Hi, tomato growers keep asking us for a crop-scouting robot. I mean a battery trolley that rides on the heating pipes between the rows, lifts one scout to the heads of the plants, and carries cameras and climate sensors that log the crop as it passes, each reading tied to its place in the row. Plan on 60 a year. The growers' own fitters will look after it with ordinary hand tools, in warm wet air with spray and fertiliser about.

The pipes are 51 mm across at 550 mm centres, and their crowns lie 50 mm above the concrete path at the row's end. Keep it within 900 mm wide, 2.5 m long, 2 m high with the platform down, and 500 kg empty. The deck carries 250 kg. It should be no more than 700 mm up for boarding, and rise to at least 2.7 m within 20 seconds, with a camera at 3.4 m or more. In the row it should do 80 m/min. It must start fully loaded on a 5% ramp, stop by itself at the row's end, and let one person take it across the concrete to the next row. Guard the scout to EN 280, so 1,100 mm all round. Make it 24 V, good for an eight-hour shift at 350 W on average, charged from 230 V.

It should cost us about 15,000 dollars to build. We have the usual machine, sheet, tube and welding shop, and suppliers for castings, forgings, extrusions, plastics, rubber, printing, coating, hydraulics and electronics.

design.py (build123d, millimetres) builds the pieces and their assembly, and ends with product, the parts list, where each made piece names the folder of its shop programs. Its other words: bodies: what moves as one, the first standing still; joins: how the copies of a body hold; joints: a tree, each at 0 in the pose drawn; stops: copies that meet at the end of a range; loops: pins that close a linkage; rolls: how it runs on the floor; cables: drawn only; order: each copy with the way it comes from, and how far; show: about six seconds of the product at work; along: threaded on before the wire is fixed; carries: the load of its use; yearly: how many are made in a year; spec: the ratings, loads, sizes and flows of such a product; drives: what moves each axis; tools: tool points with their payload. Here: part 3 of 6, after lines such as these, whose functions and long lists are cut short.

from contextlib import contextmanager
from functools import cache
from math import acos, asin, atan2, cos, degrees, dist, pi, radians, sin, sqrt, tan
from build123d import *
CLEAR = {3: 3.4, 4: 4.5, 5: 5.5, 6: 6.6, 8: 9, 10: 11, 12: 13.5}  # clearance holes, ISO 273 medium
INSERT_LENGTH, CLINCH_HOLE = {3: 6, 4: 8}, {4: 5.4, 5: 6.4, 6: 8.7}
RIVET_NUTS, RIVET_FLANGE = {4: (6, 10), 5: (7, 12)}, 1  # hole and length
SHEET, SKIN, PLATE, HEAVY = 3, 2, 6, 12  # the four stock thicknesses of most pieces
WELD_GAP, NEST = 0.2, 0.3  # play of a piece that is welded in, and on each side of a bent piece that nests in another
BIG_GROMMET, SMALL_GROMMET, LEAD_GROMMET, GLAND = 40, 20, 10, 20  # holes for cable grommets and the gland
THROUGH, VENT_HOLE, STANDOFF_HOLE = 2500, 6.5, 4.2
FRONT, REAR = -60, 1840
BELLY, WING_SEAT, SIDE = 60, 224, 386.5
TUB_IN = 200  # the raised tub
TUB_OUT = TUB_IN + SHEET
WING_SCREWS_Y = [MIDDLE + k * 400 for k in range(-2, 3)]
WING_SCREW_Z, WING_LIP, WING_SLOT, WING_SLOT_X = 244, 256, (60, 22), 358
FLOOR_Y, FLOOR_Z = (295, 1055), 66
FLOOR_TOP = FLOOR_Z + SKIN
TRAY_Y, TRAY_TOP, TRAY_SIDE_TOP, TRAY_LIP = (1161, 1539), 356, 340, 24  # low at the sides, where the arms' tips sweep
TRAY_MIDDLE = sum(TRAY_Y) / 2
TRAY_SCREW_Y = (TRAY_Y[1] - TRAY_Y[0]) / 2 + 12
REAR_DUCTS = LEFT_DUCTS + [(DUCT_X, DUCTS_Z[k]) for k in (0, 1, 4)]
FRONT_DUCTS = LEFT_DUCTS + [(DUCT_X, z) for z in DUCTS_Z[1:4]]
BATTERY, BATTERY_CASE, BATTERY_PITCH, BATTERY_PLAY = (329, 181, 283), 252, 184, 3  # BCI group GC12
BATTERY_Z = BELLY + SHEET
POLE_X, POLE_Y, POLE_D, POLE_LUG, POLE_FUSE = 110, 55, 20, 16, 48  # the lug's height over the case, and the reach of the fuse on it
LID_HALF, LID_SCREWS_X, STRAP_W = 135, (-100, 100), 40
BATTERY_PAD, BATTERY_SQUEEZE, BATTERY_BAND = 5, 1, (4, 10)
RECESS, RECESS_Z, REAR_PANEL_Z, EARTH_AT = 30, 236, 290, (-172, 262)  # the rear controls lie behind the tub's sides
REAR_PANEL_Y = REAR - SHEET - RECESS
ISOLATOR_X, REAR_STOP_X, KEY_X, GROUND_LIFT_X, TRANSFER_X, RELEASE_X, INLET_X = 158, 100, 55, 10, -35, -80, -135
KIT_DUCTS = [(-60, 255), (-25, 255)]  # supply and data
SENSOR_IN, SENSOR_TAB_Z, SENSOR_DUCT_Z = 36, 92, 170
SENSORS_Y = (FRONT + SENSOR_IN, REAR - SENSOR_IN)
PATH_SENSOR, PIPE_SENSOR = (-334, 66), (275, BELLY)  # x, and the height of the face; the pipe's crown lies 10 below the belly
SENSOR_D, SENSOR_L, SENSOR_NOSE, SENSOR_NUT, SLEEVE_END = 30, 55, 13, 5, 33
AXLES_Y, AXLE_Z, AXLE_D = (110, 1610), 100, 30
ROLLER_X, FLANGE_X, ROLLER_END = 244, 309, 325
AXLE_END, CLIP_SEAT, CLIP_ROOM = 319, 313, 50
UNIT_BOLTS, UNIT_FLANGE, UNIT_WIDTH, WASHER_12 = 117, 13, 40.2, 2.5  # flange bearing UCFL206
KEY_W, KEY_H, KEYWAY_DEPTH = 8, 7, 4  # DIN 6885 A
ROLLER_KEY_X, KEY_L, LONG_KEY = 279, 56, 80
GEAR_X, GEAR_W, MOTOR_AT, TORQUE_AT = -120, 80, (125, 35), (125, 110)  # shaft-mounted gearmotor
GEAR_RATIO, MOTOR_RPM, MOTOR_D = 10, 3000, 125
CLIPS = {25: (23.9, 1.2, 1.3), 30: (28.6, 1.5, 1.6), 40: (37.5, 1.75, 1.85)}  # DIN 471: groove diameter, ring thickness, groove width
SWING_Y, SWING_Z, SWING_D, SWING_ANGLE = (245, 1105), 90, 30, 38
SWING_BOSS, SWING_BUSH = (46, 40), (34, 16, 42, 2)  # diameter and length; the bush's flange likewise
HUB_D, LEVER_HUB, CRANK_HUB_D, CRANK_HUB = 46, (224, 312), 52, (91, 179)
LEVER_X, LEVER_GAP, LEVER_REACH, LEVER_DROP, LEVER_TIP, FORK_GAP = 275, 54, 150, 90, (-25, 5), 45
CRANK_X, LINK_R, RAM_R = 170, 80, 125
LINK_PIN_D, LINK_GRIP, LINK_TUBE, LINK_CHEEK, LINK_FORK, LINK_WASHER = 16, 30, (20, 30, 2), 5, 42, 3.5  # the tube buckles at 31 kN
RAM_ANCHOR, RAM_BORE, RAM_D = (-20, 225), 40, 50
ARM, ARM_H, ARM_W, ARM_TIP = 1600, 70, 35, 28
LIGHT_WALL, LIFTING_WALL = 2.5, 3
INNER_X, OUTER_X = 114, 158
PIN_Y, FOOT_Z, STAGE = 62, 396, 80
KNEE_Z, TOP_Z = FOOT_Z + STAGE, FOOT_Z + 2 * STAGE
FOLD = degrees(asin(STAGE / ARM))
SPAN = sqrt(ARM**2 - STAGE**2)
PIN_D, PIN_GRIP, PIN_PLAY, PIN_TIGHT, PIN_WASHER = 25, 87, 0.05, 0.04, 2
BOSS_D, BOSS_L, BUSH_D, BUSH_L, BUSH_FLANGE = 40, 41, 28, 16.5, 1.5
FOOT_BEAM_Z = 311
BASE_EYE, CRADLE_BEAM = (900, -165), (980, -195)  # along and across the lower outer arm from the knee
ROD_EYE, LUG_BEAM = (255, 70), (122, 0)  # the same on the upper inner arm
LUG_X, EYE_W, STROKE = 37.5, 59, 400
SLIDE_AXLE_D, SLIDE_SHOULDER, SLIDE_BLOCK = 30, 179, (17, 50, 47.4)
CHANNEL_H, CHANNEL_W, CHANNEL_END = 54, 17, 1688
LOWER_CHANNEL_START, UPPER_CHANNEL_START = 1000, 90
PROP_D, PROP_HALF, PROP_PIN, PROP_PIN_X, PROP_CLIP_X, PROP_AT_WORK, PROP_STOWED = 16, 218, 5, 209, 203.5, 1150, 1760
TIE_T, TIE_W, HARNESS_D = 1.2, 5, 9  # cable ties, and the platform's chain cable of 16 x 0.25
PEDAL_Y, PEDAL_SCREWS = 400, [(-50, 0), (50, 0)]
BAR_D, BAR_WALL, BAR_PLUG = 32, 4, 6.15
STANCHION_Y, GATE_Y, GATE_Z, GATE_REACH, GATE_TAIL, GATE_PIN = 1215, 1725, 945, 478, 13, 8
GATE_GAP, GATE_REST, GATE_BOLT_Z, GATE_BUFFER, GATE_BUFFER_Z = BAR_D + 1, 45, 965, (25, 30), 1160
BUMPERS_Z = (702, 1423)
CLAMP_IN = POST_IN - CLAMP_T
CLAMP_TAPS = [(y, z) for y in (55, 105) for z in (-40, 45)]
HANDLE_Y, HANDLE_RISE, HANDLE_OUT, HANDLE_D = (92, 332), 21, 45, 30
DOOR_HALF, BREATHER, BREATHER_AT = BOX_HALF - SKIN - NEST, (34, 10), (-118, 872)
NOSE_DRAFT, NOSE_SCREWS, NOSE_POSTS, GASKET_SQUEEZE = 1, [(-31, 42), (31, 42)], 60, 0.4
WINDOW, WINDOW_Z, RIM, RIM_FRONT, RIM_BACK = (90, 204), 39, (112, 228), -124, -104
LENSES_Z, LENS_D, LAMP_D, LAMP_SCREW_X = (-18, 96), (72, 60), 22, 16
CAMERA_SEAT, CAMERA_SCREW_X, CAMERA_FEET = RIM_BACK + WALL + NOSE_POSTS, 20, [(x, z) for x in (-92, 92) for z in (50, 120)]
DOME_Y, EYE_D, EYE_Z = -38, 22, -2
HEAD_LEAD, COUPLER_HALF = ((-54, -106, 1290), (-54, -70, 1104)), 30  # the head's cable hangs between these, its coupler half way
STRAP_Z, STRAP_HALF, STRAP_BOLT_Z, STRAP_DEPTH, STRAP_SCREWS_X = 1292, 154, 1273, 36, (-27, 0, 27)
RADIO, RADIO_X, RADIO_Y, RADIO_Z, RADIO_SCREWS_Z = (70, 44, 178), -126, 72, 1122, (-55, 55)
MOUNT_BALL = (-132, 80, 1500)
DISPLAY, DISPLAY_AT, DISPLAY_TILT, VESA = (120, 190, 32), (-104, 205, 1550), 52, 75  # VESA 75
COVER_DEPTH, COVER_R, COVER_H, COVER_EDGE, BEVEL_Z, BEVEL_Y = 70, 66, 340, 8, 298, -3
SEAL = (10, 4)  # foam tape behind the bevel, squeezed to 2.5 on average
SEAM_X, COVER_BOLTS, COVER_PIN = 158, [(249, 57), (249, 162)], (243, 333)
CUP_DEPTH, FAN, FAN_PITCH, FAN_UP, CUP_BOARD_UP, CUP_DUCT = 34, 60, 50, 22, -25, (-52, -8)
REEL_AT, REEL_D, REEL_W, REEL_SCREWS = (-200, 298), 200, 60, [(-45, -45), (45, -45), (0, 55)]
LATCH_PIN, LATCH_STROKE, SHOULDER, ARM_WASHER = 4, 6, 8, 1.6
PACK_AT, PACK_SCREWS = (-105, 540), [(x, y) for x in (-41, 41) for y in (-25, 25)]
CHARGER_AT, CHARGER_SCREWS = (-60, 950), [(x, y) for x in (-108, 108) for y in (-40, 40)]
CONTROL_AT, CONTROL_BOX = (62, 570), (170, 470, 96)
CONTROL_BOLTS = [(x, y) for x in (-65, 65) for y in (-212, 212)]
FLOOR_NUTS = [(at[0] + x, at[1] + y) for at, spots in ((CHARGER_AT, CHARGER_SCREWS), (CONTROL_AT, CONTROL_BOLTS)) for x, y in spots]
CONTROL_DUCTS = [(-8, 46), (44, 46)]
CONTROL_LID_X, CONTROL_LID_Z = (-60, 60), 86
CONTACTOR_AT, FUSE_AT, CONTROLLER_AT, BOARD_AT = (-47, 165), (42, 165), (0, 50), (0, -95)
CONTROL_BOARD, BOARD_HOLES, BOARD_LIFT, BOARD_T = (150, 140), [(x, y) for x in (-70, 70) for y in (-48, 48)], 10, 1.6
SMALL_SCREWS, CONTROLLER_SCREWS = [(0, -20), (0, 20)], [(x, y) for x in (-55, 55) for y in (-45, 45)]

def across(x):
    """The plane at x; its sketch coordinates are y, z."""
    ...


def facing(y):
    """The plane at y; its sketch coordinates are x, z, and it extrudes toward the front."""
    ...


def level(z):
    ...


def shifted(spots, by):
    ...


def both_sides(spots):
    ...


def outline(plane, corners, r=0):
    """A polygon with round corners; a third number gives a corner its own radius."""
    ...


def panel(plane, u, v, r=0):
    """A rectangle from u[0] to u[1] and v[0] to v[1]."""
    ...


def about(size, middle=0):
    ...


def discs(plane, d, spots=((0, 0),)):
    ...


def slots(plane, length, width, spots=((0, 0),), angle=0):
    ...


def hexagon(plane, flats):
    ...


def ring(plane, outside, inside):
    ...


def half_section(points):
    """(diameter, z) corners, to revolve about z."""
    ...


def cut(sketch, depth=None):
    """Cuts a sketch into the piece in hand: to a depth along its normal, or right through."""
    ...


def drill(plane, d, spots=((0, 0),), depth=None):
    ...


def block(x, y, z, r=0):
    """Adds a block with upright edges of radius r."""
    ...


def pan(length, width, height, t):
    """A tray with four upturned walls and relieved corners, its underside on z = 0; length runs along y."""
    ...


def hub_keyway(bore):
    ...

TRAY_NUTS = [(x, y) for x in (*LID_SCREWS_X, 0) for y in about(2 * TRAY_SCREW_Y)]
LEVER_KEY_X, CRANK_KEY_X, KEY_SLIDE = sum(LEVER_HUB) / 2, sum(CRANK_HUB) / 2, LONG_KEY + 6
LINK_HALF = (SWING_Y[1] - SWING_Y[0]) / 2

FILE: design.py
# ================================================================ control box
def control_screws():
    return shifted(SMALL_SCREWS, CONTACTOR_AT) + shifted(SMALL_SCREWS, FUSE_AT) + shifted(CONTROLLER_SCREWS, CONTROLLER_AT)


@cache
def make_control_box():
    """Its corner seams are filled with sealant. It lifts out whole, with all that is screwed into it."""
    width, length, height = CONTROL_BOX
    with BuildPart() as box:
        pan(length, width, height, SKIN)
        drill(Plane.XY, CLEAR[5], CONTROL_BOLTS)
        drill(Plane.XY, CLEAR[4], control_screws())
        drill(Plane.XY, STANDOFF_HOLE, shifted(BOARD_HOLES, BOARD_AT))
        drill(Plane.XZ, BIG_GROMMET, CONTROL_DUCTS)
        drill(Plane.XZ, CLINCH_HOLE[4], [(x, CONTROL_LID_Z) for x in CONTROL_LID_X])
    return box.part


@cache
def make_control_lid():
    """Drawn on its back. Its skirt sheds drips past the box."""
    width, length, height = CONTROL_BOX
    with BuildPart() as lid:
        pan(length + 2 * (SKIN + NEST), width + 2 * (SKIN + NEST), 24, SKIN)
        drill(Plane.XZ, CLEAR[4], [(x, height + 2 * SKIN - CONTROL_LID_Z) for x in CONTROL_LID_X])
    return lid.part


@cache
def make_lid_seal():
    """Closed-cell foam in the lid; the box's rim squeezes it by a third."""
    width, length, _ = CONTROL_BOX
    with BuildPart() as seal:
        block(about(width), about(length), (0, SHEET), 2)
        cut(panel(Plane.XY, about(width - 16), about(length - 16), 4))
    return seal.part


@cache
def make_control_board():
    with BuildPart() as board:
        block(about(CONTROL_BOARD[0]), about(CONTROL_BOARD[1]), (0, BOARD_T), 3)
        drill(Plane.XY, 3.2, BOARD_HOLES)
    return board.part


# ================================================================ bought parts
SCREW_HEADS = {"ISO4762": {3: (5.5, 3), 4: (7, 4), 5: (8.5, 5), 6: (10, 6), 8: (13, 8)},
               "ISO7380": {3: (5.7, 1.65), 4: (7.6, 2.2), 5: (9.5, 2.75), 6: (10.5, 3.3), 8: (14, 4.4)},
               "ISO4017": {6: (10, 4), 8: (13, 5.3), 10: (16, 6.4), 12: (18, 7.5)}}
LOCK_NUTS = {4: (7, 3.2, 5), 5: (8, 4.7, 6.2), 6: (10, 5.2, 7), 8: (13, 6.8, 9.2), 12: (18, 10.8, 14.4)}


def rod(plane, d, length, spots=((0, 0),)):
    extrude(discs(plane, d, spots), amount=length)


@cache
def make_screw(standard, d, length):
    head, high = SCREW_HEADS[standard][d]
    tip = [(0, -length), (d - 0.8, -length), (d, 0.4 - length), (d, 0)]
    with BuildPart() as screw:
        if standard == "ISO4017":
            revolve(half_section(tip + [(0, 0)]), Axis.Z)
            extrude(hexagon(Plane.XY, head), amount=high)
        else:
            crown = [(head, 0.9 * high), (0.9 * head, high)] if standard == "ISO4762" else [(head, 0.2 * high), (0.8 * head, 0.65 * high), (0.42 * head, high)]
            revolve(half_section(tip + [(head, 0), *crown, (0, high)]), Axis.Z)
            cut(hexagon(level(high), d * (0.8 if standard == "ISO4762" else 0.6)), -0.55 * high)
    return screw.part


@cache
def make_lock_nut(d):
    flats, high, total = LOCK_NUTS[d]
    with BuildPart() as nut:
        extrude(hexagon(Plane.XY, flats), amount=high)
        rod(Plane.XY, 0.85 * flats, total)
        drill(Plane.XY, d)
    return nut.part

@cache
def make_ring(outside, bore, length):
    """Washers, spacers, standoffs, dowels and bearing rings, standing on z = 0."""
    with BuildPart() as plain:
        rod(Plane.XY, outside, length)
        if bore:
            drill(Plane.XY, bore)
    return plain.part


@cache
def make_insert(d):
    with BuildPart() as insert:
        extrude(ring(Plane.XY, d + 1, d), amount=-INSERT_LENGTH[d])
    return insert.part


@cache
def make_clinch_nut(d):
    with BuildPart() as nut:
        head, high, shank = {4: (7.9, 2, 0.9), 5: (8.7, 2, 0.9), 6: (11, 4, 0.9)}[d]
        extrude(ring(Plane.XY, head, d), amount=high)
        extrude(ring(Plane.XY, CLINCH_HOLE[d], d), amount=-shank)
    return nut.part


@cache
def make_rivet_nut(d):
    """Set from outside in a tube's wall; the bulge behind the wall is left off"""
    hole, length = RIVET_NUTS[d]
    with BuildPart() as nut:
        revolve(half_section([(d + 0.4, RIVET_FLANGE), (hole + 3, RIVET_FLANGE), (hole + 3, 0), (hole, 0), (hole, -length), (d, -length),
                              (d, d + 1.5 - length), (d + 0.4, d + 1.5 - length)]), Axis.Z)
    return nut.part


@cache
def make_thin_nut(d, flats, high):
    with BuildPart() as nut:
        extrude(hexagon(Plane.XY, flats), amount=high)
        drill(Plane.XY, d)
    return nut.part


@cache
def make_hexagon_post():
    with BuildPart() as post:
        extrude(hexagon(Plane.XY, 7), amount=NOSE_POSTS)
        drill(Plane.XY, 4, depth=12)
        drill(level(NOSE_POSTS), 4, depth=-12)
    return post.part


@cache
def make_set_screw():
    with BuildPart() as screw:
        rod(Plane.XY, 6, -8)
        cut(hexagon(Plane.XY, 3), -3)
    return screw.part


@cache
def make_circlip(d):
    groove, t, _ = CLIPS[d]
    with BuildPart() as clip:
        extrude(ring(Plane.XY, groove + 7, groove), amount=t)
        rod(Plane.XY, 6, t, [(x, groove / 2 + 3) for x in (-4.5, 4.5)])
        drill(Plane.XY, 2, [(x, groove / 2 + 3) for x in (-4.5, 4.5)])
        cut(panel(Plane.XY, about(2.5), (0, d)))
    return clip.part


@cache
def make_e_clip(groove, outside, t):
    with BuildPart() as clip:
        extrude(ring(Plane.XY, outside, groove), amount=t)
        cut(panel(Plane.XY, (0, outside), about(0.85 * groove)))
    return clip.part


@cache
def make_key(length):
    """It lies along z, its underside on y = 0."""
    with BuildPart() as key:
        extrude(slots(Plane.XZ, length, KEY_W, angle=90), amount=-KEY_H)
    return key.part


@cache
def make_bush(bore, outside, length, flange_d, flange):
    """Its flange stands on z = 0."""
    with BuildPart() as bush:
        extrude(ring(Plane.XY, outside, bore), amount=flange - length)
        extrude(ring(Plane.XY, flange_d, bore), amount=flange)
    return bush.part


@cache
def make_prop_pin():
    """Its head lies on z = 0. The sprung ball in its tip is left off"""
    with BuildPart() as pin:
        revolve(half_section([(0, -22), (PROP_PIN - 1, -22), (PROP_PIN, -21), (PROP_PIN, 0), (10, 0), (10, 4), (7, 6), (7, 12), (10, 14), (10, 18, 1), (0, 18)]), Axis.Z)
    return pin.part


def drawn_round(rounds, grow):
    """The outline of a band pulled tight over rounds (x, y, radius), which follow each other to the left."""
    normals = [atan2(b[1] - a[1], b[0] - a[0]) - acos((a[2] - b[2]) / dist(a[:2], b[:2])) for a, b in zip(rounds, rounds[1:] + rounds[:1])]
    corners = []
    for (x, y, r), before, after in zip(rounds, normals[-1:] + normals, normals):
        half = (after - before) % (2 * pi) / 2
        corners.append((x + (r + grow) * cos(before + half) / cos(half), y + (r + grow) * sin(before + half) / cos(half), r + grow))
    return outline(Plane.XY, corners)


ARM_ROUNDS = [(u * (ARM_W / 2 - 2 * LIGHT_WALL), v * (ARM_H / 2 - 2 * LIGHT_WALL), 2 * LIGHT_WALL) for u, v in ((-1, 1), (-1, -1), (1, -1), (1, 1))]
BESIDE_ARM, ON_ARM = (ARM_W / 2 + 6, ARM_H / 2 - 6, 6), (0, (ARM_H + HARNESS_D) / 2, HARNESS_D / 2)
POST_LEADS = [(-141, 32, 2.5), (-154, 32, HARNESS_D / 2)]  # pedal lead and harness beside the left post
TIE_LOOPS = {"Arm side tie": (*ARM_ROUNDS[:3], BESIDE_ARM), "Arm top tie": (*ARM_ROUNDS, ON_ARM), "Post tie": ((SHEET / 2 - STRAP_HALF, -STRAP_DEPTH / 2, SHEET / 2), *POST_LEADS)}


@cache
def make_cable_tie(rounds):
    """Its ratchet head is left off"""
    with BuildPart() as tie:
        extrude(drawn_round(list(rounds), TIE_T), amount=TIE_W / 2, both=True)
        cut(drawn_round(list(rounds), 0))
    return tie.part


@cache
def make_tube_plug(w, h, wall):
    """Soft plug with two ribs, flush in the end of a hollow section, which is z = 0."""
    with BuildPart() as plug:
        block(about(w - 2 * wall - 2), about(h - 2 * wall - 2), (-7, 0), wall)
        for z in (0, -4):
            block(about(w - 2 * wall + 1), about(h - 2 * wall + 1), (z - 1.5, z), wall + 0.5)
    return plug.part


@cache
def make_pole_cap():
    """It covers the top of a battery's pole, which is z = 0."""
    with BuildPart() as cap:
        revolve(half_section([(0, 0), (POLE_D - 0.6, 0), (POLE_D - 0.6, -4), (POLE_D + 6, -4), (POLE_D + 6, 3, 2), (0, 3)]), Axis.Z)
    return cap.part


@cache
def make_earth_tag():
    with BuildPart() as tag:
        rod(Plane.XY, 12, 1)
        block((0, 18), about(4), (0, 1))
        rod(across(11), 4, 7, [(0, 2.2)])
        drill(Plane.XY, 6.4)
    return tag.part


@cache
def make_cover_seal():
    with BuildPart() as tape:
        block(about(2 * SEAM_X - 2), (-SEAL[1], 0), (COVER_H - SEAL[0], COVER_H))
    return tape.part


@cache
def make_battery_band():
    """Stretched round a battery's foot; it takes up the play in the well"""
    t, width = BATTERY_BAND
    with BuildPart() as band:
        block(about(BATTERY[0] + 2 * t), about(BATTERY[1] + 2 * t), about(width), 8 + t)
        cut(panel(Plane.XY, about(BATTERY[0] - 0.4), about(BATTERY[1] - 0.4), 7.8))
    return band.part


@cache
def make_grommet(hole, wall):
    """The sheet lies between z = 0 and -wall. The membrane that closes on the cables is left off"""
    bore, lip = hole - (8 if hole > 30 else 6), hole + 6
    with BuildPart() as grommet:
        revolve(half_section([(bore, 2), (lip, 2, 1), (lip, 0), (hole, 0), (hole, -wall), (hole + min(4, hole / 5), -wall), (hole - 1, -wall - 2), (bore, -wall - 2)]), Axis.Z)
    return grommet.part


@cache
def make_breather():
    """Membrane vent in the camera box's wall, which lies between z = 0 and -SKIN."""
    w, h = BREATHER
    with BuildPart() as vent:
        block(about(w + 4), about(h + 4), (0, 2), 3)
        block(about(w), about(h), (-SKIN, 0), 2)
        block(about(w + 2), about(h + 2), (-SKIN - 2, -SKIN), 3)
        cut(slots(level(2), 7, 2, [(x, 0) for x in range(-12, 13, 4)], 90), -1)
    return vent.part


@cache
def make_head_coupler():
    """Sealed plug and socket in the head's cable, which is drawn right through it"""
    with BuildPart() as coupler:
        revolve(half_section([(12, -COUPLER_HALF), (22, -COUPLER_HALF, 3), (22, -16), (34, -16, 6), (34, 16, 6), (22, 16), (22, COUPLER_HALF, 3), (12, COUPLER_HALF)]), Axis.Z)
    return coupler.part


@cache
def make_bearing_housing():
    with BuildPart() as housing:
        extrude(outline(Plane.XY, [(-95.5, 0, 15.5), (0, -44, 40), (95.5, 0, 15.5), (0, 44, 40)]), amount=UNIT_FLANGE)
        revolve(half_section([(0, 0), (79, 0), (76, 31, 3), (0, 31)]), Axis.Z)
        revolve(half_section([(0, 0), (44.2, 0), (44.2, 9.9), (52.2, 9.9), (52.2, 26.1), (44.2, 26.1), (44.2, 31), (0, 31)]), Axis.Z, mode=Mode.SUBTRACT)
        drill(Plane.XY, 16, [(x, 0) for x in about(UNIT_BOLTS)])
    return housing.part


@cache
def make_bearing_ring():
    with BuildPart() as inner:
        revolve(half_section([(AXLE_D, 2.1), (44, 2.1), (44, 10), (52, 10), (52, 26), (44, 26), (44, UNIT_WIDTH), (AXLE_D, UNIT_WIDTH)]), Axis.Z)
        drill(facing(0), 6, [(0, UNIT_WIDTH - 5)], AXLE_D)
    return inner.part


@cache
def make_gearmotor():
    """Hollow-shaft reducer, with motor, brake and encoder in a row beside the axle."""
    (my, mz), (ty, tz), half = MOTOR_AT, TORQUE_AT, GEAR_W / 2
    with BuildPart() as motor:
        extrude(outline(Plane.YZ, [(-40, BELLY - AXLE_Z, 38), (my + 72, mz - 72, 68), (my + 72, mz + 55, 50), (ty + 18, tz + 20, 14), (ty - 18, tz + 20, 14), (-40, 46, 40)]), amount=half, both=True)
        for d, x0, x1 in ((MOTOR_D + 11, 0, 12), (MOTOR_D, 12, 185), (MOTOR_D + 5, 185, 197), (88, 197, 235), (58, 235, 261)):
            rod(across(half + x0), d, x1 - x0, [MOTOR_AT])
        block((half + 105, half + 175), about(56, my), (mz + 45, mz + MOTOR_D / 2 + 30), 5)
        rod(across(-half), 30, -TUB_IN - GEAR_X + half, [TORQUE_AT])
        drill(across(-TUB_IN - GEAR_X), 10, [TORQUE_AT], 24)
        drill(Plane.YZ, 45.2)
        drill(across(-12.1), 70.2, depth=24.2)
    return motor.part


@cache
def make_gearmotor_output():
    with BuildPart() as hollow:
        Cylinder(22.5, GEAR_W + 4)
        Cylinder(35, 24)
        drill(Plane.XY, AXLE_D)
        hub_keyway(AXLE_D)
    return hollow.part


@cache
def make_transfer_wheel():
    with BuildPart() as wheel:
        revolve(half_section([(20.1, -22), (36, -22), (40, -12), (74, -12), (78, -20), (100, -20, 6), (100, 20, 6), (78, 20), (74, 12), (40, 12), (36, 22), (20.1, 22)]), Axis.Z)
    return wheel.part


def clevis(y, way):
    """A fork round a plate at y, open toward way."""
    extrude(outline(Plane.YZ, [(y + 15 * way, -15, 14), (y - 42 * way, -15), (y - 42 * way, 15), (y + 15 * way, 15, 14)]), amount=LINK_GRIP / 2, both=True)
    cut(panel(Plane.XY, about(HEAVY + 1), sorted((y + 20 * way, y - 32 * way))))
    drill(Plane.YZ, LINK_PIN_D + 0.05, [(y, 0)])


def turn_2d(u, v, angle):
    return u * cos(radians(angle)) - v * sin(radians(angle)), u * sin(radians(angle)) + v * cos(radians(angle))


def ram_eye(angle):
    """Where the transfer cylinder's rod meets the front crank."""
    return shifted([turn_2d(0, RAM_R, angle)], (SWING_Y[0], SWING_Z))[0]


RAM_CLOSED, RAM_OPEN = (dist(RAM_ANCHOR, ram_eye(a)) for a in (SWING_ANGLE / 2, -SWING_ANGLE / 2))


@cache
def make_transfer_cylinder():
    with BuildPart() as barrel:
        clevis(0, -1)
        rod(facing(40), RAM_D, -130)
        drill(facing(50), RAM_BORE, depth=-(RAM_OPEN - RAM_CLOSED + 16))
        drill(facing(50), 20.1, depth=-130)
        rod(across(3 - RAM_D / 2), 16, -14, [(58, 0), (152, 0)])  # ports G1/4
    return barrel.part


@cache
def make_transfer_rod():
    with BuildPart() as ram:
        clevis(RAM_CLOSED, 1)
        rod(facing(50), 20, 50 + 40 - RAM_CLOSED)
        rod(facing(50), RAM_BORE - 0.1, -16)
    return ram.part


BASE_PIN = shifted([turn_2d(*BASE_EYE, -FOLD)], (PIN_Y, KNEE_Z))[0]
ROD_PIN = shifted([turn_2d(*ROD_EYE, FOLD)], (PIN_Y, KNEE_Z))[0]
LIFT_CLOSED = dist(BASE_PIN, ROD_PIN)


def cylinder_eye(y):
    """Bored 28 H7 for two flanged bushes."""
    extrude(ring(Plane.YZ.shift_origin((0, y, 0)), 50, BUSH_D), amount=EYE_W / 2, both=True)


@cache
def make_lift_cylinder():
    with BuildPart() as barrel:
        cylinder_eye(0)
        rod(facing(18), 44, -30)
        rod(facing(46), 73, -520)
        rod(facing(530), 80, -36)
        drill(facing(64), 63, depth=-(STROKE + 50))
        drill(facing(64), 40.1, depth=-520)
        block((-66, -30), (60, 100), about(30), 3)  # burst valve, port G3/8
    return barrel.part


@cache
def make_lift_rod():
    with BuildPart() as ram:
        cylinder_eye(LIFT_CLOSED)
        rod(facing(64), 40, 64 + 15 - LIFT_CLOSED)
        rod(facing(64), 62.9, -50)
    return ram.part


@cache
def make_power_pack():
    with BuildPart() as pack:
        block(about(110), about(90), (0, 130), 4)
        rod(facing(-45), 114, 180, [(0, 70)])
        rod(facing(45), 130, -190, [(0, 70)])
        rod(level(130), 30, 44, [(-32, 0), (0, -22), (32, 0)])  # valve coils
        rod(level(120), 44, 46, [(0, -150)])  # start relay
        rod(level(128), 32, 26, [(0, 190)])  # filler
        rod(across(55), 22, 20, [(20, 118)])  # pressure sensor
        drill(Plane.XY, 8, PACK_SCREWS, 18)
    return pack.part


@cache
def make_battery():
    length, width, height = BATTERY
    with BuildPart() as battery:
        block(about(length), about(width), (0, BATTERY_CASE), 8)
        chamfer(battery.edges().group_by(Axis.Z)[0], 3)
        rod(level(BATTERY_CASE), POLE_D, height - BATTERY_CASE, [(x, POLE_Y) for x in (-POLE_X, POLE_X)])
        rod(level(BATTERY_CASE), 22, 14, both_sides([(x, -25) for x in (34, 60, 86)]))
    return battery.part


@cache
def make_module(size, screws, d, fins=0, ears=False):
    """A cased unit that stands on z = 0; it is screwed from below, or from above through ears."""
    width, depth, height = size
    with BuildPart() as module:
        block(about(width), about(depth), (0, height), 4)
        for k in range(fins):
            cut(panel(level(height), about(width / fins / 2, (k + 0.5) * width / fins - width / 2), about(depth + 2)), -height / 5)
        if ears:
            block(about(2 * screws[-1][0] + 14), about(depth - 16), (0, SKIN), 4)
        drill(Plane.XY, CLEAR[d] if ears else d, screws, 12)
    return module.part


@cache
def make_foot_switch():
    with BuildPart() as pedal:
        extrude(outline(Plane.YZ, [(-60, 0), (60, 0), (60, 18, 5), (-60, 42, 8)]), amount=75, both=True)
        drill(Plane.XY, 5, PEDAL_SCREWS, 12)
    return pedal.part


@cache
def make_panel_device(head):
    """A button, switch or socket for a hole of 22; head is its half-section above the panel. What the finger moves is one with it"""
    with BuildPart() as device:
        revolve(half_section([(0, -34), (20, -34), (20, -16), (22, -16), (22, 0), *head]), Axis.Z)
    return device.part


STOP_HEAD = ((29, 0), (29, 8), (18, 8), (18, 15), (27, 15), (27, 28, 5), (0, 28))
LEVER_HEAD = ((28, 0), (28, 5, 2), (4, 5), (4, 19, 1.5), (0, 19))
HORN_HEAD = ((34, 0), (34, 11), (18, 18, 6), (0, 18))
KNOB_HEAD = ((30, 0), (30, 24), (34, 26), (34, 47, 11), (0, 47))
GAUGE_HEAD = ((62, 0), (62, 11, 3), (30, 15), (0, 15))
SOCKET_HEAD = ((50, 0), (50, 17, 2), (0, 17))
SOUNDER_HEAD = ((72, 0), (72, 6, 4), (0, 6))
PULL_HEAD = ((28, 0), (28, 5), (10, 5), (10, 14), (26, 16), (26, 24, 3), (0, 24))
ROCKER_HEAD = ((28, 0), (28, 3), (20, 7, 2), (0, 7))
KEY_HEAD = ((29, 0), (29, 12, 2), (10, 12), (10, 26, 2), (0, 26))
PLUG_HEAD = ((27, 0), (27, 18), (24, 18), (24, 32), (14, 40), (0, 40))


@cache
def make_barrel_sensor():
    """Its face is z = 0, and its plug is at the top."""
    with BuildPart() as sensor:
        revolve(half_section([(0, 0), (SENSOR_D - 1, 0, 1), (SENSOR_D - 1, SENSOR_NOSE), (SENSOR_D, SENSOR_NOSE), (SENSOR_D, SENSOR_L), (14, SENSOR_L), (14, SENSOR_L + 10), (0, SENSOR_L + 10)]), Axis.Z)
    return sensor.part


@cache
def make_sensor_sleeve():
    """Soft sound guide on the path sensor's nose; it bends aside where it meets a pipe."""
    with BuildPart() as sleeve:
        revolve(half_section([(SENSOR_D - 1.5, SLEEVE_END), (SENSOR_D + 4, SLEEVE_END, 2), (SENSOR_D + 4, PATH_SENSOR[1] + SENSOR_NOSE - 1), (SENSOR_D - 1.5, PATH_SENSOR[1] + SENSOR_NOSE - 1)]), Axis.Z)
    return sleeve.part


@cache
def make_isolator():
    """Its body lies behind the panel, whose outer face is z = 0. Its key is one with it"""
    with BuildPart() as switch:
        revolve(half_section([(0, -36), (46, -36, 4), (46, -SHEET), (22, -SHEET), (22, 12), (14, 12), (14, 16), (0, 16)]), Axis.Z)
        extrude(slots(level(16), 21, 7), amount=11)
    return switch.part


@cache
def make_pole_fuse():
    """Clamped on a battery's pole, which is the z axis; the lead leaves it toward -y."""
    with BuildPart() as fuse:
        block(about(30), (-POLE_FUSE, 15), about(18), 5)
        drill(Plane.XY, POLE_D)
    return fuse.part


@cache
def make_bar_plug():
    """Threaded steel plug, knurled and driven in; z = 0 is the end of the tube."""
    shank = BAR_D - 2 * BAR_WALL
    with BuildPart() as plug:
        revolve(half_section([(6, BAR_PLUG), (BAR_D, BAR_PLUG, 1), (BAR_D, 0), (shank, 0), (shank, -17), (shank - 2, -18), (6, -18)]), Axis.Z)
    return plug.part


GATE_GRIP = GATE_GAP + 2 * SHEET + 0.5


@cache
def make_gate_pin():
    """Clevis pin with a groove for an E-clip DIN 6799 6."""
    d, groove = GATE_PIN - 0.02, -GATE_GRIP - 0.75
    with BuildPart() as pin:
        revolve(half_section([(0, 3), (12, 3, 1), (12, 0), (d, 0), (d, -GATE_GRIP), (6, -GATE_GRIP), (6, groove), (d, groove), (d, groove - 2), (d - 2, groove - 3), (0, groove - 3)]), Axis.Z)
    return pin.part


@cache
def make_gate_buffer():
    with BuildPart() as buffer:
        rod(Plane.XY, *GATE_BUFFER)
        drill(Plane.XY, 6, depth=10)
    return buffer.part


@cache
def make_tube_cap(d, wall, head):
    """Soft plug with three ribs; z = 0 is the end of the tube."""
    root, rib = d - 2 * wall - 3, d - 2 * wall + 1
    ribs = [corner for z in (-3, -7, -11) for corner in ((root, z), (rib, z), (rib, z - 1), (root, z - 3))]
    with BuildPart() as cap:
        revolve(half_section([(0, head), (d, head, 0.6 * head), (d, 0), (root, 0), *ribs, (0, -14)]), Axis.Z)
    return cap.part


@cache
def make_cable_gland():
    with BuildPart() as gland:
        extrude(hexagon(Plane.XY, 24), amount=20)
        revolve(half_section([(0, -9), (GLAND, -9), (GLAND, 20), (22, 20), (22, 27, 5), (0, 27)]), Axis.Z)
        drill(Plane.XY, 12)
    return gland.part


@cache
def make_side_handle():
    """Tubular bow handle; it stands on z = 0 and runs along y."""
    half = (HANDLE_Y[1] - HANDLE_Y[0]) / 2
    with BuildPart() as handle:
        with BuildLine() as path:
            FilletPolyline((0, -half, 0), (0, -half, HANDLE_OUT), (0, half, HANDLE_OUT), (0, half, 0), radius=36)
        sweep(discs(Plane((0, -half, 0)), HANDLE_D), path.line)
        drill(Plane.XY, 8, [(0, -half), (0, half)], 15)
    return handle.part


@cache
def make_camera(lens, bulge):
    """A camera on its seat, looking along z."""
    reach = CAMERA_SEAT - RIM_BACK
    with BuildPart() as camera:
        block(about(60), about(60), (0, 40), 6)
        revolve(half_section([(0, 40), (lens - 14, 40), (lens, 50), (lens, reach + 5, 1), (lens - 12, reach + 5), (lens - 12, reach + 3), (lens - 24, reach + 3 + bulge, lens / 3), (0, reach + 3 + bulge)]), Axis.Z)
        drill(Plane.XY, 4, [(x, 0) for x in (-CAMERA_SCREW_X, CAMERA_SCREW_X)], 10)
    return camera.part


@cache
def make_camera_lamp():
    with BuildPart() as lamp:
        revolve(half_section([(0, 0), (LAMP_D, 0), (LAMP_D, CAMERA_SEAT - RIM_BACK + 5, 2), (0, CAMERA_SEAT - RIM_BACK + 5)]), Axis.Z)
        extrude(slots(Plane.XY, 2 * LAMP_SCREW_X + 14, LAMP_D - 4), amount=14)
        drill(Plane.XY, 4, both_sides([(LAMP_SCREW_X, 0)]), 10)
    return lamp.part


@cache
def make_head_camera():
    with BuildPart() as camera:
        revolve(half_section([(0, -24), (EYE_D, -24), (EYE_D, 0), (EYE_D + 3, 0), (EYE_D + 3, 1.5), (16, 1.5), (12, 4, 4), (0, 4)]), Axis.Z)
    return camera.part


@cache
def make_light_sensor():
    with BuildPart() as dome:
        revolve(half_section([(0, -14), (20, -14), (20, 0), (40, 0), (38, 13, 12), (0, 13)]), Axis.Z)
    return dome.part


@cache
def make_radio():
    width, depth, height = RADIO
    with BuildPart() as radio:
        block(about(width), about(depth), about(height), 6)
        block((-24, 12), about(26), (-height / 2 - 26, height / 2 + 20), 6)
        extrude(slots(facing(-depth / 2), 22, 9, [(-4, z) for z in (50, 32, 10, -40, -58)]), amount=5)
        drill(across(-width / 2), 5, [(0, z) for z in RADIO_SCREWS_Z], 12)
        drill(level(height / 2 + 20), 6, [(-15, 0), (3, 0)], -10)
    return radio.part


@cache
def make_aerial(d, height, stud):
    with BuildPart() as aerial:
        revolve(half_section([(0, -stud), (6, -stud), (6, 0), (d, 0), (d, height, 4), (0, height)]), Axis.Z)
    return aerial.part


VESA_HOLES = [(x, y) for x in about(VESA) for y in about(VESA)]
DISPLAY_PLACE = Pos(DISPLAY_AT) * Rot(0, DISPLAY_TILT, 0)


@cache
def make_display():
    width, length, t = DISPLAY
    with BuildPart() as display:
        block(about(width), about(length), about(t), 12)
        chamfer(display.edges().group_by(Axis.Z)[0], 6)
        cut(panel(level(t / 2), about(width - 26), about(length - 34), 2), -1)
        drill(level(-t / 2), 4, VESA_HOLES, 10)
    return display.part


@cache
def make_ball_mount():
    """Double-ball arm; the first ball is the origin. It is one piece, as set and clamped"""
    back = Plane(Pos(-Vector(MOUNT_BALL)) * DISPLAY_PLACE).offset(-DISPLAY[2] / 2)
    ball, wall = back.offset(-26).origin, across(-CLAMP_IN - MOUNT_BALL[0])
    taps = [(y - MOUNT_BALL[1], BUMPERS_Z[1] + z - MOUNT_BALL[2]) for y, z in CLAMP_TAPS if z > 0]
    arm = Plane(ball.normalized() * -14, z_dir=ball)
    with BuildPart() as mount:
        extrude(panel(wall, about(72), (-44, 18), 10), amount=6)
        drill(wall, CLEAR[6], taps)
        rod(wall, 14, 26)
        extrude(slots(arm, 36, 28), amount=ball.length + 28)
        rod(across(0), 12, 26, [(10, -2)])
        rod(across(22), 26, 8, [(10, -2)])
        extrude(panel(back, about(92), about(92), 8), amount=-5)
        rod(back, 14, -26)
        drill(back, CLEAR[4], VESA_HOLES, -5)
    return mount.part


@cache
def make_tie_mount():
    with BuildPart() as mount:
        block(about(11), about(22), (0, 2), 2)
        drill(Plane.XY, CLEAR[4])
    return mount.part


@cache
def make_cable_reel():
    """Spring reel with a slip ring; it pays the black cable out as the platform rises"""
    with BuildPart() as reel:
        revolve(half_section([(0, 0), (REEL_D, 0, 4), (REEL_D, REEL_W, 10), (70, REEL_W), (66, REEL_W + 22, 4), (0, REEL_W + 22)]), Axis.Z)
        drill(Plane.XY, 6, REEL_SCREWS, 14)
    return reel.part


@cache
def make_fan():
    with BuildPart() as fan:
        block(about(FAN), about(FAN), (0, 15), 4)
        cut(ring(Plane.XY, FAN - 3, 26))
        for angle in (0, 60, 120):
            extrude(slots(level(4), FAN - 1, 3, angle=angle), amount=8)
        drill(Plane.XY, CLEAR[3], [(x, y) for x in about(FAN_PITCH) for y in about(FAN_PITCH)])
    return fan.part


@cache
def make_index_plunger():
    """Its thread M6 fills the bracket's leg, whose outer face is z = 0."""
    with BuildPart() as body:
        extrude(hexagon(Plane.XY, 10), amount=16)
        rod(Plane.XY, 6, -PLATE)
        drill(Plane.XY, LATCH_PIN + 0.05)
    return body.part


@cache
def make_index_pin():
    tip = -PLATE - LATCH_STROKE
    with BuildPart() as plunger:
        revolve(half_section([(0, tip), (LATCH_PIN - 1, tip), (LATCH_PIN, tip + 0.5), (LATCH_PIN, 16), (10, 16), (10, 22), (18, 25), (18, 30, 2), (0, 30)]), Axis.Z)
    return plunger.part


@cache
def make_shoulder_screw():
    with BuildPart() as screw:
        revolve(half_section([(0, -SHOULDER - 11), (6, -SHOULDER - 11), (6, -SHOULDER), (SHOULDER - 0.02, -SHOULDER), (SHOULDER - 0.02, 0), (13, 0), (13, 5.5, 0.5), (0, 5.5)]), Axis.Z)
        cut(hexagon(level(5.5), 4), -3)
    return screw.part


# ================================================================ where each copy goes, what holds it, and the order of assembly
# Screws without a lock nut are set with medium thread lock, except next to plastics. The clinch nuts are short but hardened, and outlast their screws.
# A weldment is coated before its bushes, grommets, plugs and pads go in, and a cable is laid before the lid over it; the order has no such steps
UP, DOWN, LEFT, RIGHT, AHEAD, BEHIND = (0, 0, 1), (0, 0, -1), (-1, 0, 0), (1, 0, 0), (0, -1, 0), (0, 1, 0)
SIDES = (-1, 1)
places, bodies, joins, order, bosses = {}, {"chassis": []}, [], [], {}
now = {"body": "chassis", "frame": Location(), "steps": order}


def seat(point, normal=UP):
    """A place whose z points along normal; along x, its y stays y."""
    return Location(Plane(point, x_dir=(0, 0, -normal[0]) if abs(normal[0]) == 1 else (1, 0, 0), z_dir=normal))


def way_in_frame(way):
    return [round(v, 4) for v in (now["frame"] * Pos(way)).position - now["frame"].position]


def move(way, travel):
    """How something comes in: from way over travel, or along several moves."""
    return {"path": [way_in_frame(w) for w in way]} if isinstance(way, list) else {"from": way_in_frame(way), "travel": travel}


@contextmanager
def working_on(body=None, frame=Location()):
    """What follows belongs to body, and is placed in frame."""
    before = dict(now)
    now.update(body=body or now["body"], frame=now["frame"] * frame)
    yield
    now.update(body=before["body"], frame=before["frame"])


@contextmanager
def aside(name, way=UP, travel=None):
    """What follows is built on the bench, and then comes in as one."""
    steps, outer, coming = [], now["steps"], move(way, travel)
    now["steps"] = steps
    yield
    now["steps"] = outer
    outer += [{"group": name, "steps": steps}, {"put": ["@" + name], **(coming if travel or isinstance(way, list) else {})}]


def copy_of(piece, at, body=None):
    places.setdefault(piece, []).append(now["frame"] * at)
    name = f"{piece}-{len(places[piece])}"
    bodies.setdefault(body or now["body"], []).append(name)
    return name


def step(names, way=UP, travel=None):
    now["steps"].append({"put": names, **(move(way, travel) if travel or isinstance(way, list) else {})})


def put(piece, at=Location(), way=UP, travel=None, body=None, **held):
    """One copy in one step; held names its joins: weld=[copies]."""
    name = copy_of(piece, at, body)
    step([name], way, travel)
    joins.extend([name, other, how] for how, others in held.items() for other in ([others] if isinstance(others, str) else others))
    return name


def put_all(piece, points, way, travel, **held):
    """Like copies side by side in one step, each with its z toward way."""
    names = [copy_of(piece, seat(p, way)) for p in points]
    step(names, way, travel)
    joins.extend([name, other, how] for name in names for how, other in held.items())
    return names


def screws(piece, points, way, nuts=None, sunk=0, beside=None):
    """Screws whose heads bear at points; nuts: the grip, if lock nuts go on them; sunk: how deep they lie among other things; beside: the side that they are brought from."""
    d, length = (int(v) for v in piece.split("M")[-1].split("x"))
    travel = length + 2 + sunk
    step([copy_of(piece, seat(p, way)) for p in points], [tuple(Vector(way) * travel), tuple(Vector(beside) * 60)] if beside else way, travel)
    if nuts:
        put_all(f"Lock nut M{d}", [Vector(p) - Vector(way) * nuts for p in points], tuple(-v for v in way), length - nuts + 2)


def inserts(d, points, way, piece):
    put_all(f"Insert M{d}", points, way, INSERT_LENGTH[d] + 2, press=piece)


def clinch_nuts(d, points, way, sheet):
    put_all(f"Clinch nut M{d}", points, way, 5, press=sheet)


def rivet_nuts(d, points, way, tube):
    put_all(f"Rivet nut M{d}", points, way, RIVET_NUTS[d][1] + 2, crimp=tube)


def cable_tie(piece, at, holder):
    name = copy_of(piece, at)
    now["steps"].append({"put": [name], "in_place": "tied"})
    joins.append([name, holder, "tie"])


def grommets(piece, points, way, wall):
    put_all(piece, points, way, 10, snap=wall)


def on_x(x, spots):
    return [(x, u, v) for u, v in spots]


def on_y(y, spots):
    return [(u, y, v) for u, v in spots]


def on_z(z, spots):
    return [(u, v, z) for u, v in spots]


def out(side):
    return (side, 0, 0)


def bushes(boss, middle, piece="Flanged bush", length=BOSS_L):
    for side in SIDES:
        put(piece, seat(Vector(middle) + Vector(side * length / 2, 0, 0), out(side)), out(side), BUSH_L + 2, press=boss)


def link_bushes(plate, x, spots):
    put_all("Link bush", on_x(x - HEAVY / 2, spots), RIGHT, HEAVY + 2, press=plate)


def boss(piece, middle, holder, side, length=BOSS_L):
    name = put(piece, seat(Vector(middle) - Vector(length / 2, 0, 0), RIGHT), out(side), length + 2, weld=holder)
    bosses[name] = (now["frame"] * Pos(middle)).position
    return name


def pivot_pin(x, y, z, side, holder, pin_from=(), clip_from=()):
    """A pin whose head bears at x, pressed into holder, with its washer and circlip."""
    inner, clip_way = (x - side * PIN_GRIP, y, z), [(-10 * side, 0, 0), *clip_from]
    pin = put("Pivot pin", seat((x, y, z), out(side)), [(side * (PIN_GRIP + 6.5), 0, 0), *pin_from], press=holder)
    put("Pin washer", seat(inner, out(-side)), clip_way)
    put("Circlip 25", seat((inner[0] - side * (PIN_WASHER + 0.05), y, z), out(-side)), clip_way, snap=pin)


def pivot_pins(y, z, body, clip_from=(), shim_from=((0, 0, 60),)):
    with working_on(body):
        for side in SIDES:
            holder = min(bosses, key=lambda name: dist(bosses[name], (side * OUTER_X, y, z)))
            put("Pivot shim", seat((side * (INNER_X + BOSS_L / 2 + BUSH_FLANGE + 0.25), y, z), out(side)), list(clip_from or shim_from))
            pivot_pin(side * (OUTER_X + BOSS_L / 2), y, z, side, holder, clip_from=clip_from)


def link_pin(x, y, z, side):
    pin = put("Link pin", seat((x, y, z), out(side)), [(side * 70, 0, 0), (0, 0, 280)])
    put("E-clip 12", seat((x - side * (LINK_GRIP + 0.32), y, z), out(-side)) * Rot(0, 0, 90 - 90 * side), UP, 20, snap=pin)


def panel_device(piece, point, way, wall, sunk=0):
    put(piece, seat(point, way), way, 36)
    put("Panel nut", seat(Vector(point) - Vector(way) * wall, tuple(-v for v in way)), tuple(-v for v in way), 34 + sunk)


def aimed(start, end, x=0):
    """A place at start whose y points to end; both are y, z."""
    return Pos(x, *start) * Rot(degrees(atan2(end[1] - start[1], end[0] - start[0])), 0, 0)


TURNED = Rot(0, 0, 180)

# ---------------------------------------------------------------- 1. the tub, MIG welded in a jig
def tub_side(side, **held):
    with aside(f"tub side {side}", out(side), 20):
        name = put("Tub side", Pos(TUB_IN if side > 0 else -TUB_OUT, 0, 0), **held)
        clinch_nuts(5, [(side * TUB_IN, y, WING_SCREW_Z) for y in WING_SCREWS_Y], out(-side), name)
    return name


battery_tray = put("Battery tray", Pos(0, TRAY_MIDDLE, 0))
clinch_nuts(5, on_z(TRAY_TOP - SHEET, shifted(TRAY_NUTS, (0, TRAY_MIDDLE))), DOWN, battery_tray)
for side in SIDES:
    put("Battery stop", Pos(side * (BATTERY[0] / 2 + BATTERY_PLAY + SHEET / 2), TRAY_MIDDLE, BATTERY_Z), UP, 310, weld=battery_tray)
left_side = tub_side(-1, weld=battery_tray)
with aside("floor tray", RIGHT, 20):
    floor_tray = put("Floor tray", Pos(0, 0, FLOOR_Z), weld=left_side)
    clinch_nuts(5, on_z(FLOOR_Z, FLOOR_NUTS), DOWN, floor_tray)
with working_on(frame=Pos(0, PIN_Y, FOOT_BEAM_Z)), aside("foot beam", RIGHT, 20):
    foot_beam = put("Foot beam")
    for side in SIDES:
        lug = put("Foot lug", Pos(side * CRANK_X, 0, 0), out(side), 40, weld=foot_beam)
        boss("Pin boss", (side * OUTER_X, 0, FOOT_Z - FOOT_BEAM_Z), lug, side)
    link_bushes(lug, CRANK_X, [(RAM_ANCHOR[0] - PIN_Y, RAM_ANCHOR[1] - FOOT_BEAM_Z)])
joins.append([foot_beam, left_side, "weld"])
put("Lower channel", Pos(-TUB_IN, (LOWER_CHANNEL_START + CHANNEL_END) / 2, FOOT_Z) * Rot(0, 180, 0), RIGHT, 20, weld=left_side)
right_side = tub_side(1, weld=[battery_tray, floor_tray, foot_beam])
put("Lower channel", Pos(TUB_IN, (LOWER_CHANNEL_START + CHANNEL_END) / 2, FOOT_Z), LEFT, 20, weld=right_side)
tub_sides = {-1: left_side, 1: right_side}
tub_front = put("Tub front", Pos(0, FRONT + 2 * SHEET, 0), AHEAD, 10, weld=[left_side, right_side])
put("Tub rear", Pos(0, REAR - SHEET, 0), BEHIND, RECESS + 10, weld=[left_side, right_side])
SWING_BOSSES = [((side * (TUB_IN + SHEET / 2), y, SWING_Z), side) for y in SWING_Y for side in SIDES]
for name, middle in [(boss("Swing boss", p, tub_sides[side], side, SWING_BOSS[1]), p) for p, side in SWING_BOSSES]:
    bushes(name, middle, "Swing bush", SWING_BOSS[1])

grommets("Grommet 20", on_y(FRONT + SHEET, KIT_DUCTS), AHEAD, tub_front)
grommets("Grommet 20", on_y(TRAY_Y[0], FRONT_DUCTS), AHEAD, battery_tray)
grommets("Grommet 20", on_y(TRAY_Y[1], REAR_DUCTS), BEHIND, battery_tray)
for side in SIDES:
    grommets("Grommet 20", [(side * TUB_OUT, y, SENSOR_DUCT_Z) for y in SENSORS_Y], out(side), tub_sides[side])

# ---------------------------------------------------------------- 2. axles, gearmotor and rollers
KEY_SEAT = AXLE_D / 2 - KEYWAY_DEPTH
step([copy_of("Gearmotor", Pos(GEAR_X, AXLES_Y[1], AXLE_Z)), copy_of("Gearmotor output", seat((GEAR_X, AXLES_Y[1], AXLE_Z), RIGHT), "drive axle")], DOWN, 200)
screws("Thread locked bolt M10x25", on_x(-TUB_OUT, shifted([TORQUE_AT], (AXLES_Y[1], AXLE_Z))), LEFT)
for body, y in zip(("front axle", "drive axle"), AXLES_Y):
    with working_on(body, Pos(0, y, AXLE_Z)):
        if body == "front axle":
            axle = put("Front axle", seat((0, 0, 0), RIGHT), LEFT, 560)
        else:
            with aside("drive axle with key", LEFT, 560):
                axle = put("Drive axle", seat((0, 0, 0), RIGHT))
                put("Key", seat((GEAR_X, KEY_SEAT, 0), RIGHT), BEHIND, 10)
        for side in SIDES:
            unit = seat((side * TUB_OUT, 0, 0), out(side))
            step([copy_of("Flange bearing", unit * Rot(0, 0, 90), "chassis"), copy_of("Flange bearing ring", unit)], out(side), 135)
            with working_on("chassis"):
                put_all("Washer M12", [(side * (TUB_OUT + UNIT_FLANGE), e, 0) for e in about(UNIT_BOLTS)], out(side), 10)
                screws("Hex bolt M12x35", [(side * (TUB_OUT + UNIT_FLANGE + WASHER_12), e, 0) for e in about(UNIT_BOLTS)], out(side), nuts=WASHER_12 + UNIT_FLANGE + SHEET)
            put("Set screw", seat((side * (TUB_OUT + UNIT_WIDTH - 5), -AXLE_D / 2 - 8, 0), AHEAD), AHEAD, 10)
            put("Key", seat((side * ROLLER_KEY_X, KEY_SEAT, 0), RIGHT), BEHIND, 10)
            with aside(f"roller {body} {side}", out(side), 90):
                roller = put("Roller", seat((side * ROLLER_X, 0, 0), out(side)))
                put("Roller flange", seat((side * FLANGE_X, 0, 0), out(side)), out(side), 20, weld=roller)
            put("Circlip 30", seat((side * (CLIP_SEAT + 0.05), 0, 0), out(side)), out(side), 15, snap=axle)

# ---------------------------------------------------------------- 3. transfer gear
transfer_wheels = []
RAM_EYE = ram_eye(SWING_ANGLE / 2)
RAM_PLACE = aimed(RAM_ANCHOR, RAM_EYE, CRANK_X)
step([copy_of("Transfer cylinder", RAM_PLACE, "transfer barrel"), copy_of("Transfer cylinder rod", RAM_PLACE, "transfer rod")], [(0, 0, -40), (-100, 0, 0), (0, 150, 0), (0, 0, 280)])
link_pin(CRANK_X - LINK_GRIP / 2, *RAM_ANCHOR, -1)
LINK_PINS = [shifted([turn_2d(0, LINK_R, SWING_ANGLE / 2)], (y, SWING_Z))[0] for y in SWING_Y]
SWING_KEY_SEAT = SWING_D / 2 - KEYWAY_DEPTH
for end, y, link_eye in zip(("front", "rear"), SWING_Y, LINK_PINS):
    with working_on(f"{end} swing shaft", Pos(0, y, SWING_Z) * Rot(SWING_ANGLE, 0, 0)):
        with aside(f"{end} crank", (0, *turn_2d(0, -1, -SWING_ANGLE)), 180):
            hub = put("Crank hub", seat((CRANK_HUB[0], 0, 0), RIGHT))
            with working_on(frame=Rot(-SWING_ANGLE / 2, 0, 0)):
                plate = put(f"{end.title()} crank", Pos(CRANK_X, 0, 0), RIGHT, 20, weld=hub)
                link_bushes(plate, CRANK_X, [(0, r) for r in ((LINK_R, RAM_R) if end == "front" else (LINK_R,))])
        shaft = put("Swing shaft", seat((0, 0, 0), RIGHT), LEFT, 550)
        put("Long key", seat((CRANK_KEY_X, SWING_KEY_SEAT, 0), RIGHT), [(-KEY_SLIDE, 0, 0), (0, 10, 0)])
        put("Set screw", seat((CRANK_KEY_X, CRANK_HUB_D / 2, 0), BEHIND), BEHIND, 10)
        for side in SIDES:
            put("Long key", seat((side * LEVER_KEY_X, SWING_KEY_SEAT, 0), RIGHT), BEHIND, 10)
            wheel = f"{end} {'left' if side < 0 else 'right'} transfer wheel"
            x, (near, far) = side * LEVER_X, about(FORK_GAP + 2 * PLATE, LEVER_REACH)
            with aside(wheel + " lever", out(side), 100):
                hub = put("Lever hub", seat((side * LEVER_HUB[0], 0, 0), out(side)))
                levers = [put("Swing lever", Pos(x + way * (LEVER_GAP + PLATE) / 2, 0, 0), out(way), 30, weld=hub) for way in SIDES]
                for e in about(FORK_GAP + PLATE, LEVER_REACH):
                    put("Fork cheek", Pos(x, e, -LEVER_DROP), DOWN, 40, weld=levers)
                step([copy_of("Transfer wheel", seat((x, LEVER_REACH, -LEVER_DROP), BEHIND), wheel), copy_of("Transfer wheel sleeve", seat((x, near + PLATE, -LEVER_DROP), BEHIND))], DOWN, 140)
                for e, way in ((near, AHEAD), (far, BEHIND)):
                    put_all("Washer M12", [(x, e, -LEVER_DROP)], way, 10)
                screws("Hex bolt M12x80", [(x, far + WASHER_12, -LEVER_DROP)], BEHIND, nuts=far - near + 2 * WASHER_12)
            put("Circlip 30", seat((side * (LEVER_HUB[1] + 0.05), 0, 0), out(side)), out(side), 8, snap=shaft)
            transfer_wheels.append((wheel, now["body"], list((now["frame"] * Pos(x, LEVER_REACH, -LEVER_DROP)).position), way_in_frame(BEHIND)))
    if end == "front":
        with working_on("swing link", Pos(CRANK_X, link_eye[0] + LINK_HALF, link_eye[1])), aside("swing link", [(0, 58, 0), (0, 0, 100), (-60, 0, 0), (0, -30, 0), (0, 0, 200)]):
            link = put("Swing link")
            for side in SIDES:
                for e, angle in ((-LINK_HALF, 0), (LINK_HALF, 180)):
                    put("Link cheek", Pos(side * (LINK_GRIP - LINK_CHEEK) / 2, e, 0) * Rot(0, 0, angle), out(side), 10, weld=link)
    with working_on(f"{end} swing shaft"):
        for side in SIDES:
            put("Link washer", seat((CRANK_X + side * HEAVY / 2, *link_eye), out(side)), [(0, -45 if end == "front" else 45, 0), (-70, 0, 0), (0, -10, 0), (0, 0, 280)])
        link_pin(CRANK_X - LINK_GRIP / 2, *link_eye, -1)
with working_on("front swing shaft"):
    link_pin(CRANK_X - LINK_GRIP / 2, *RAM_EYE, -1)

# ---------------------------------------------------------------- 4. hydraulics, electrics and batteries
put("Power pack", Pos(*PACK_AT, FLOOR_TOP), UP, 300)
screws("Button screw M8x16", on_z(FLOOR_Z, shifted(PACK_SCREWS, PACK_AT)), DOWN)
put("Charger", Pos(*CHARGER_AT, FLOOR_TOP), UP, 370)
screws("Button screw M5x8", on_z(FLOOR_TOP + SKIN, shifted(CHARGER_SCREWS, CHARGER_AT)), UP, sunk=60)
with working_on(frame=Pos(*CONTROL_AT, FLOOR_TOP)):
    width, length, height = CONTROL_BOX
    with aside("control box", UP, 300):
        box = put("Control box")
        put_all("Standoff", on_z(0, shifted(BOARD_HOLES, BOARD_AT)), UP, BOARD_LIFT + 2, press=box)
        for side in SIDES:
            clinch_nuts(4, [(x, side * (length / 2 - SKIN), CONTROL_LID_Z) for x in CONTROL_LID_X], (0, -side, 0), box)
            grommets("Grommet 40", on_y(side * length / 2, CONTROL_DUCTS), (0, side, 0), box)
        for piece, at, spots in (("Contactor", CONTACTOR_AT, SMALL_SCREWS), ("Main fuse", FUSE_AT, SMALL_SCREWS), ("Motor controller", CONTROLLER_AT, CONTROLLER_SCREWS)):
            put(piece, Pos(*at, SKIN), UP, 100)
            screws("Button screw M4x10", on_z(0, shifted(spots, at)), DOWN)
        put("Control board", Pos(*BOARD_AT, BOARD_LIFT), UP, 100)
        screws("Button screw M3x6", on_z(BOARD_LIFT + BOARD_T, shifted(BOARD_HOLES, BOARD_AT)), UP)
    screws("Button screw M5x8", on_z(SKIN, CONTROL_BOLTS), UP, sunk=height)
    with working_on(frame=seat((0, 0, height + 2 * SKIN), DOWN)), aside("control lid", DOWN, 25):
        put("Lid seal", Pos(0, 0, SKIN), UP, 25, glue=put("Control lid"))
    for side in SIDES:
        screws("Button screw M4x8", [(x, side * (length / 2 + NEST + SKIN), CONTROL_LID_Z) for x in CONTROL_LID_X], (0, side, 0))
put("Battery isolator", seat((ISOLATOR_X, REAR_PANEL_Y, REAR_PANEL_Z), BEHIND), AHEAD, 32)
put_all("Panel nut", [(ISOLATOR_X, REAR_PANEL_Y, REAR_PANEL_Z)], BEHIND, 32)
for piece, x in (("Stop button", REAR_STOP_X), ("Key switch", KEY_X), ("Lift switch", GROUND_LIFT_X), ("Transfer switch", TRANSFER_X), ("Lowering knob", RELEASE_X), ("Charging inlet", INLET_X)):
    panel_device(piece, (x, REAR_PANEL_Y, REAR_PANEL_Z), BEHIND, SHEET)
EARTH_PLACE = seat((EARTH_AT[0], REAR_PANEL_Y - SHEET, EARTH_AT[1]), AHEAD)
put("Earth tag", EARTH_PLACE, AHEAD, 10)
screws("Earth bolt M6x12", on_y(REAR_PANEL_Y, [EARTH_AT]), BEHIND, nuts=SHEET + 1)
with working_on(frame=Pos(0, TRAY_MIDDLE, 0)):
    for side in SIDES:
        with working_on(frame=Pos(0, side * BATTERY_PITCH / 2, BATTERY_Z) * Rot(0, 0, 90 - 90 * side)):
            with aside(f"battery {side}", UP, 370):
                battery = put("Battery")
                put("Battery band", Pos(0, 0, 14.5 + 5.5 * side), DOWN, 30, press=battery)  # one lies above the other
            if side < 0:
                put("Pole fuse", Pos(-POLE_X, POLE_Y, BATTERY_CASE + POLE_LUG), UP, 30, clamp=battery)
            put_all("Pole cap", on_z(BATTERY[2], both_sides([(POLE_X, POLE_Y)])), UP, 10, press=battery)
    with aside("strap", UP, 130):
        strap = put("Battery strap", Pos(0, 0, TRAY_TOP))
        put("Battery pad", Pos(0, 0, BATTERY_Z + BATTERY_CASE - BATTERY_SQUEEZE), DOWN, 10, glue=strap)
    screws("Button screw M5x8", [(0, y, TRAY_TOP + SKIN) for y in about(2 * TRAY_SCREW_Y)], UP)
    put("Battery lid", Pos(0, 0, TRAY_TOP), [(0, 0, 6), (0, -70, 0), (0, 0, 110)])
    screws("Button screw M5x8", [(x, y, TRAY_TOP + SKIN) for x in LID_SCREWS_X for y in about(2 * TRAY_SCREW_Y)], UP)

# ---------------------------------------------------------------- 5. the scissor stack
FAR_Y, CROSS_Y = PIN_Y + SPAN, PIN_Y + SPAN / 2
LOWER_INNER, LOWER_OUTER = Pos(0, PIN_Y, FOOT_Z) * Rot(FOLD, 0, 0), Pos(0, PIN_Y, KNEE_Z) * Rot(-FOLD, 0, 0)
UPPER_INNER, UPPER_OUTER = Pos(0, PIN_Y, KNEE_Z) * Rot(FOLD, 0, 0), Pos(0, FAR_Y, KNEE_Z) * TURNED * Rot(FOLD, 0, 0)
LIFT_PLACE, LIFT_SLOPE = aimed(BASE_PIN, ROD_PIN), degrees(atan2(ROD_PIN[1] - BASE_PIN[1], ROD_PIN[0] - BASE_PIN[0]))
FEED = CHANNEL_END - FAR_Y + SLIDE_BLOCK[1] / 2 + 2  # the blocks run this far into their channels


def arm_bosses(arms, piece, x, stations, tips=(-ARM_TIP, ARM + ARM_TIP)):
    """Bosses are welded in; bushes and end plugs follow after coating."""
    made = [(boss(piece, (side * x, u, 0), arm, side), (side * x, u, 0)) for side, arm in arms.items() for u in stations]
    for name, middle in made if piece == "Bush boss" else []:
        bushes(name, middle)
    for side, arm in arms.items():
        for y, way in zip(tips, (AHEAD, BEHIND)):
            put_all("Arm plug", [(side * x, y, 0)], way, 10, press=arm)


def arm_ties(piece, arm, x, stations, up=1):
    """Round an arm at x; a side tie's loop looks to the middle, at the arm's upper or lower edge."""
    inward = -x / abs(x)
    for u in stations:
        cable_tie(piece, Location(Plane((x, u, 0), (inward, 0, 0), (0, -inward * up, 0))), arm)


def rest_pads(arms, x, along):
    for side, arm in arms.items():
        put("Rest pad", Pos(side * x, along, ARM_H / 2), UP, 10, glue=arm)


def cylinder_beam(beam, lug):
    name = put(beam)
    return name, [put(lug, Pos(side * LUG_X, 0, 0), out(side), 130, weld=name) for side in SIDES][1]
